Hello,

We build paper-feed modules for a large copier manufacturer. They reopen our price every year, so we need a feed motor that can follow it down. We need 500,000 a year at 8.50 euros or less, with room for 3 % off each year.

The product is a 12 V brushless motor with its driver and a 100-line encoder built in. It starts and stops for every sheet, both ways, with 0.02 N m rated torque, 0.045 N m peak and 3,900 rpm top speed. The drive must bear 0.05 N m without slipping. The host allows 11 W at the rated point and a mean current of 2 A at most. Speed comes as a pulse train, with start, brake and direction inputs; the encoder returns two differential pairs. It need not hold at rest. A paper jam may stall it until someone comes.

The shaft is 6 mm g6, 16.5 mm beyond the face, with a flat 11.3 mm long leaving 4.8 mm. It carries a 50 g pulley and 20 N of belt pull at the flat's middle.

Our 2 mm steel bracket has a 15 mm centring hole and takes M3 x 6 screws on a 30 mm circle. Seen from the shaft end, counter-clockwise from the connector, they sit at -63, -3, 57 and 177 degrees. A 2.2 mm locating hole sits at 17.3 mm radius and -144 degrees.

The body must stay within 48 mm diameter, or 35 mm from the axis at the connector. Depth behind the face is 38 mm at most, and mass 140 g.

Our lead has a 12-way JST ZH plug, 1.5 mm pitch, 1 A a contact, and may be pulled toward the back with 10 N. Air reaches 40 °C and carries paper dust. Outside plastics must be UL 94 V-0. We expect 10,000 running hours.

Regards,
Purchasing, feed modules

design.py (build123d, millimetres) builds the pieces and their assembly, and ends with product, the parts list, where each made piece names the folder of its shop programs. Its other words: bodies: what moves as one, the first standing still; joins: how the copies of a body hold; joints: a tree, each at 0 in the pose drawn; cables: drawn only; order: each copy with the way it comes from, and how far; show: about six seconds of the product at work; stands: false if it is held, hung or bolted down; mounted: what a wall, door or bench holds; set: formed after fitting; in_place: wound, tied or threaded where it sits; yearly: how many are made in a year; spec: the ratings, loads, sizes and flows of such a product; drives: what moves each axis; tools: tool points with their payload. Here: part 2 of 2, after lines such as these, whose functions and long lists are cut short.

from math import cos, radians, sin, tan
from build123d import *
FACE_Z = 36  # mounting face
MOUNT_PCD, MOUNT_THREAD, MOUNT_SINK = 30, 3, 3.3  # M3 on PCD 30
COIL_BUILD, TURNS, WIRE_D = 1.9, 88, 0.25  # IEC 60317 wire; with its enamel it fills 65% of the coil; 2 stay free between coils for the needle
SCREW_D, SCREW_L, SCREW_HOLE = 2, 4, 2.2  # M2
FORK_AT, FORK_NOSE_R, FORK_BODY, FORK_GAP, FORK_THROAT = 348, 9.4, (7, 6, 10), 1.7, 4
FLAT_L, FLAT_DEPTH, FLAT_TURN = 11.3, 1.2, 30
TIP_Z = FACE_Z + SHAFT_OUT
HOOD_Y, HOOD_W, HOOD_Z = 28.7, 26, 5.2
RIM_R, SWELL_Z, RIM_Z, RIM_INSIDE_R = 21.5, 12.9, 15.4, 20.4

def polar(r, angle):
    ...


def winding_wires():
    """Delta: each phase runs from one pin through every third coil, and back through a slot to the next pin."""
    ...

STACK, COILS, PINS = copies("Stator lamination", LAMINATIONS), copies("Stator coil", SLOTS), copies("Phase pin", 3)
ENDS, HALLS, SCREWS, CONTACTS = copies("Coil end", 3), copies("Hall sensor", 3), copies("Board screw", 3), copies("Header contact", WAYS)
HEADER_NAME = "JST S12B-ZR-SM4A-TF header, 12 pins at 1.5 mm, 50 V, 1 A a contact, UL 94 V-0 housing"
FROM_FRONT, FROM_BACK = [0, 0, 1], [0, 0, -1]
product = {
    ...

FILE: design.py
    "pieces": {
        "Can": {"folder": "can", "material": "galvanised steel DX51D", "finish": "zinc steel", "set": True},
        "End shield": {"folder": "end_shield", "material": "galvanised steel DX51D", "finish": "zinc steel"},
        "Stator lamination": {"folder": "lamination", "material": "electrical steel M400-50A", "finish": "steel"},
        "Front insulator": {"folder": "front_insulator", "material": "PA6", "finish": "#e6e1d2 plastic"},
        "Rear insulator": {"folder": "rear_insulator", "material": "PA6", "finish": "#e6e1d2 plastic"},
        "Phase pin": {"folder": "phase_pin", "material": "brass C260", "finish": "tin"},
        "Shaft": {"folder": "shaft", "material": "stainless steel 420", "finish": "stainless steel"},
        "Rotor core": {"folder": "rotor_core", "material": "sintered steel", "finish": "steel"},
        "Holder": {"folder": "holder", "material": "PBT-GF30 V0", "finish": "#262626 plastic"},
        "Driver board": {"folder": "driver_board", "material": "FR4", "finish": "white plastic"},
        "Encoder hub": {"folder": "encoder_hub", "material": "acetal (POM)", "finish": "white plastic", "set": True},
        "Encoder disc": {"folder": "encoder_disc", "material": "stainless steel 304", "finish": "stainless steel"},
        "Cover": {"folder": "cover", "material": "PC-ABS V0", "finish": "#262626 plastic"},
        "Stator coil": {"bought": f"enamelled copper winding wire {WIRE_D} mm, {TURNS} turns", "material": "copper", "finish": "copper", "grams": 1.2},
        "Coil end": {"bought": f"enamelled copper winding wire {WIRE_D} mm, 6 turns, stripped and soldered", "material": "copper", "finish": "tin", "grams": 0.015},
        "Rotor magnet": {"bought": "bonded NdFeB ring magnet 22.2 x 19 x 10, 12 poles", "material": "bonded neodymium", "finish": "#3c3c40 paint", "grams": 6.1},
        "Front bearing outer ring": {"bought": "BEARING 696"},
        "Front bearing inner ring": {"bought": "BEARING 696"},
        "Rear bearing outer ring": {"bought": "BEARING 695"},
        "Rear bearing inner ring": {"bought": "BEARING 695"},
        "Wave washer": {"bought": "bearing preload wave washer 10.4 x 12.6 x 0.15, free height 1.3, 12 N at 0.7", "material": "spring steel", "finish": "blackened steel", "grams": 0.05},
        "Header": {"bought": HEADER_NAME, "material": "PA6", "finish": "#efe9cf plastic", "grams": 0.3},
        "Header contact": {"bought": HEADER_NAME, "material": "brass", "finish": "tin", "grams": 0.013},
        "Hall sensor": {"bought": "Hall latch DRV5013AD, switching at 2.7 mT, flat TO-92, 5 V 3 mA", "material": "epoxy", "finish": "black plastic", "grams": 0.1},
        "Encoder sensor": {"bought": "two-channel optical encoder fork sensor for 100 lines on R11, two pegs, four leads, logic outputs, 5 V 15 mA", "material": "PC", "finish": "black plastic", "grams": 0.5},
        "Board screw": {"bought": f"ISO7045 M{SCREW_D}x{SCREW_L}"},
    },
    "bodies": {
        "stator": ["Can-1"],
        "rotor": ["Shaft-1", "Rotor core-1", "Rotor magnet-1", "Front bearing inner ring-1", "Rear bearing inner ring-1", "Encoder hub-1", "Encoder disc-1"],
    },
    "joins": [
        ["Front bearing outer ring-1", "Can-1", "glue"],  # a slip fit with retaining compound: 115 mm2 bear 230 N for good, against 12 N of preload
        *[[sheet, "Can-1", "press"] for sheet in STACK],
        *[[a, b, "glue"] for a, b in zip(STACK, STACK[1:])],  # bonding varnish
        *[[coil, insulator, "tie"] for coil in COILS for insulator in ("Front insulator-1", "Rear insulator-1")],
        *[[pin, "Rear insulator-1", "press"] for pin in PINS],
        *[[end, pin, "solder"] for end, pin in zip(ENDS, PINS)],
        ["End shield-1", "Can-1", "press"],
        ["Can-1", "End shield-1", "stake"],
        *[[part, "Driver board-1", "solder"] for part in (*PINS, *HALLS, *CONTACTS, "Encoder sensor-1")],
        ["Header-1", "Driver board-1", "solder"],  # by a metal tab in each end of its housing
        ["Cover-1", "Holder-1", "snap"],
        *[[part, "Shaft-1", "press"] for part in ("Rotor core-1", "Front bearing inner ring-1", "Rear bearing inner ring-1", "Encoder hub-1")],
        ["Rotor magnet-1", "Rotor core-1", "glue"],
        ["Encoder hub-1", "Encoder disc-1", "stake"],
    ],
    "joints": [{"name": "shaft", "type": "hinge", "on": "stator", "moves": "rotor", "at": [0, 0, FACE_Z], "axis": [0, 0, 1]}],
    # 0.024 N m/A, 1.9 ohm and 1.3 mH between pins: 0.02 N m at 0.95 A up to 3000 rpm, 0.01 N m at 3900 rpm, 0.045 N m at the 2 A limit.
    "drives": [{"joint": "shaft", "by": ["Stator coil-1", "Rotor magnet-1"], "rated": 0.02, "peak": 0.045, "speed": 3900 * 6, "brake": False}],
    "tools": [{"on": "Shaft-1", "at": [0, 0, TIP_Z], "payload_kg": 0.05}],  # a pinion or pulley
    # +12 V, 0.88 A rated and 1.8 A at most: from the host through header pins 11 and 12 and a 3 A slow-blow fuse, back through pins 9 and 10; feeds the controller and the six-MOSFET bridge.
    # The host's lead has an AWG 26 wire of one length on each of these four contacts, and must not ground pin 12
    # A polymer capacitor rated 2.9 A takes the bridge's ripple; a 15 V suppressor takes the energy of braking, and opens the fuse on a reversed supply.
    # The shunt limits the motor to 2 A. A timer turns the bridge off after 1 to 4 s above 1.3 A and retries after a rest, which keeps a stalled winding at its rated heat.
    # +5 V, 10 of 30 mA: from the controller's regulator; feeds only the three Hall sensors, by board tracks.
    # +5 V logic, 27 of 150 mA: from a regulator of its own; feeds encoder sensor, line driver, divider and timer.
    # Motor: bridge, three phase pins, then the winding wires below. Brake: the low MOSFETs, called by pin 3. Stop: pin 2 low turns the bridge off.
    # Direction comes in on pin 4. The encoder's two pairs leave on pins 5 to 8 through 470 ohm a line: 0.55 V into 120 ohm, 11 mA if shorted. The host's lead ends at the header.
    # The controller is set once through the test pads. It locks encoder channel A to a quarter of the pulses on pin 1: 150 rpm a kHz, and 26 kHz for 3900 rpm.
    "cables": winding_wires(),
    "order": [
        {"put": ["Can-1"]},
        {"put": ["Front bearing outer ring-1", "Front bearing inner ring-1"], "from": FROM_FRONT, "travel": 10},
        {"group": "wound stator", "steps": [
            {"put": STACK[:1]},
            *[{"put": [sheet], "from": FROM_FRONT, "travel": 5} for sheet in STACK[1:]],
            {"put": ["Front insulator-1"], "from": FROM_FRONT, "travel": 8},
            {"put": ["Rear insulator-1"], "from": FROM_BACK, "travel": 8},
            {"put": PINS, "from": FROM_BACK, "travel": 8},
            {"put": COILS, "in_place": "wound"},
            {"put": ENDS, "in_place": "wound"}]},  # the ends are soldered and the coils varnished
        {"put": ["@wound stator"], "from": FROM_BACK, "travel": 20},  # its key in the can's keyway
        {"group": "rotor", "steps": [
            {"put": ["Shaft-1"]},
            {"put": ["Rotor core-1"], "from": FROM_BACK, "travel": 28},
            {"put": ["Rotor magnet-1"], "from": FROM_BACK, "travel": 28},
            {"put": ["Rear bearing outer ring-1", "Rear bearing inner ring-1"], "from": FROM_BACK, "travel": 18}]},
        {"put": ["@rotor"], "from": FROM_BACK, "travel": 45},
        {"group": "rear end", "steps": [{"put": ["End shield-1"]}, {"put": ["Wave washer-1"], "from": FROM_FRONT, "travel": 12}]},
        {"put": ["@rear end"], "from": FROM_BACK, "travel": 22},  # its notch over the insulator's post, pressed to the shoulder and staked
        {"group": "board", "steps": [
            {"put": ["Driver board-1"]},
            {"put": ["Header-1", *CONTACTS], "from": FROM_BACK, "travel": 5},
            {"put": ["Encoder sensor-1"], "from": FROM_BACK, "travel": 5},  # on its pegs; soldered and tested with the board
            {"put": ["Holder-1"], "from": FROM_FRONT, "travel": 8},
            {"put": HALLS, "from": FROM_FRONT, "travel": 8}]},  # held down in their pockets while they are soldered
        {"group": "code wheel", "steps": [{"put": ["Encoder disc-1"]}, {"put": ["Encoder hub-1"], "from": FROM_FRONT, "travel": 5}]},
        {"group": "driver", "steps": [
            {"put": ["@board"]},
            {"put": ["@code wheel"], "path": [[*polar(-FORK_THROAT, FORK_AT), 0], [0, 0, -12]]}]},  # the second gripper slips the disc's edge into the fork
        {"put": ["@driver"], "from": FROM_BACK, "travel": 20},  # both go on together; the shaft's tip is on an anvil, so that no bearing takes the hub's push
        {"put": SCREWS, "from": FROM_BACK, "travel": 15},  # with thread locker; then the phase pins are soldered
        {"put": ["Cover-1"], "from": FROM_BACK, "travel": 22},
    ],
    "show": [
        {"move": {"shaft": 720}, "seconds": 2, "steady": True},  # feed
        {"move": {"shaft": 810}, "seconds": 0.8},  # brake
        {"move": {"shaft": 720}, "seconds": 0.7},  # index back by 100 counts
        {"move": {"shaft": 0}, "seconds": 2.5},  # reverse
    ],
    "stands": False,
    "mounted": ["Can-1"],
    "spec": {
        "size": [2 * RIM_R, RIM_R + HOOD_Y, TIP_Z], "grams": 137, "volts": 12, "watts": 11,
        "mates": [["Can-1", "M3"], ["Can-1", f"PCD {MOUNT_PCD}"]],
        "loads": [{"on": "Shaft-1", "newtons": 20, "way": [1, 0, 0], "at": [0, 0, TIP_Z - FLAT_L / 2]}, {"joint": "shaft", "newton_metres": 0.05},
                  {"on": "Header-1", "newtons": 10, "way": FROM_BACK}],
    },
}
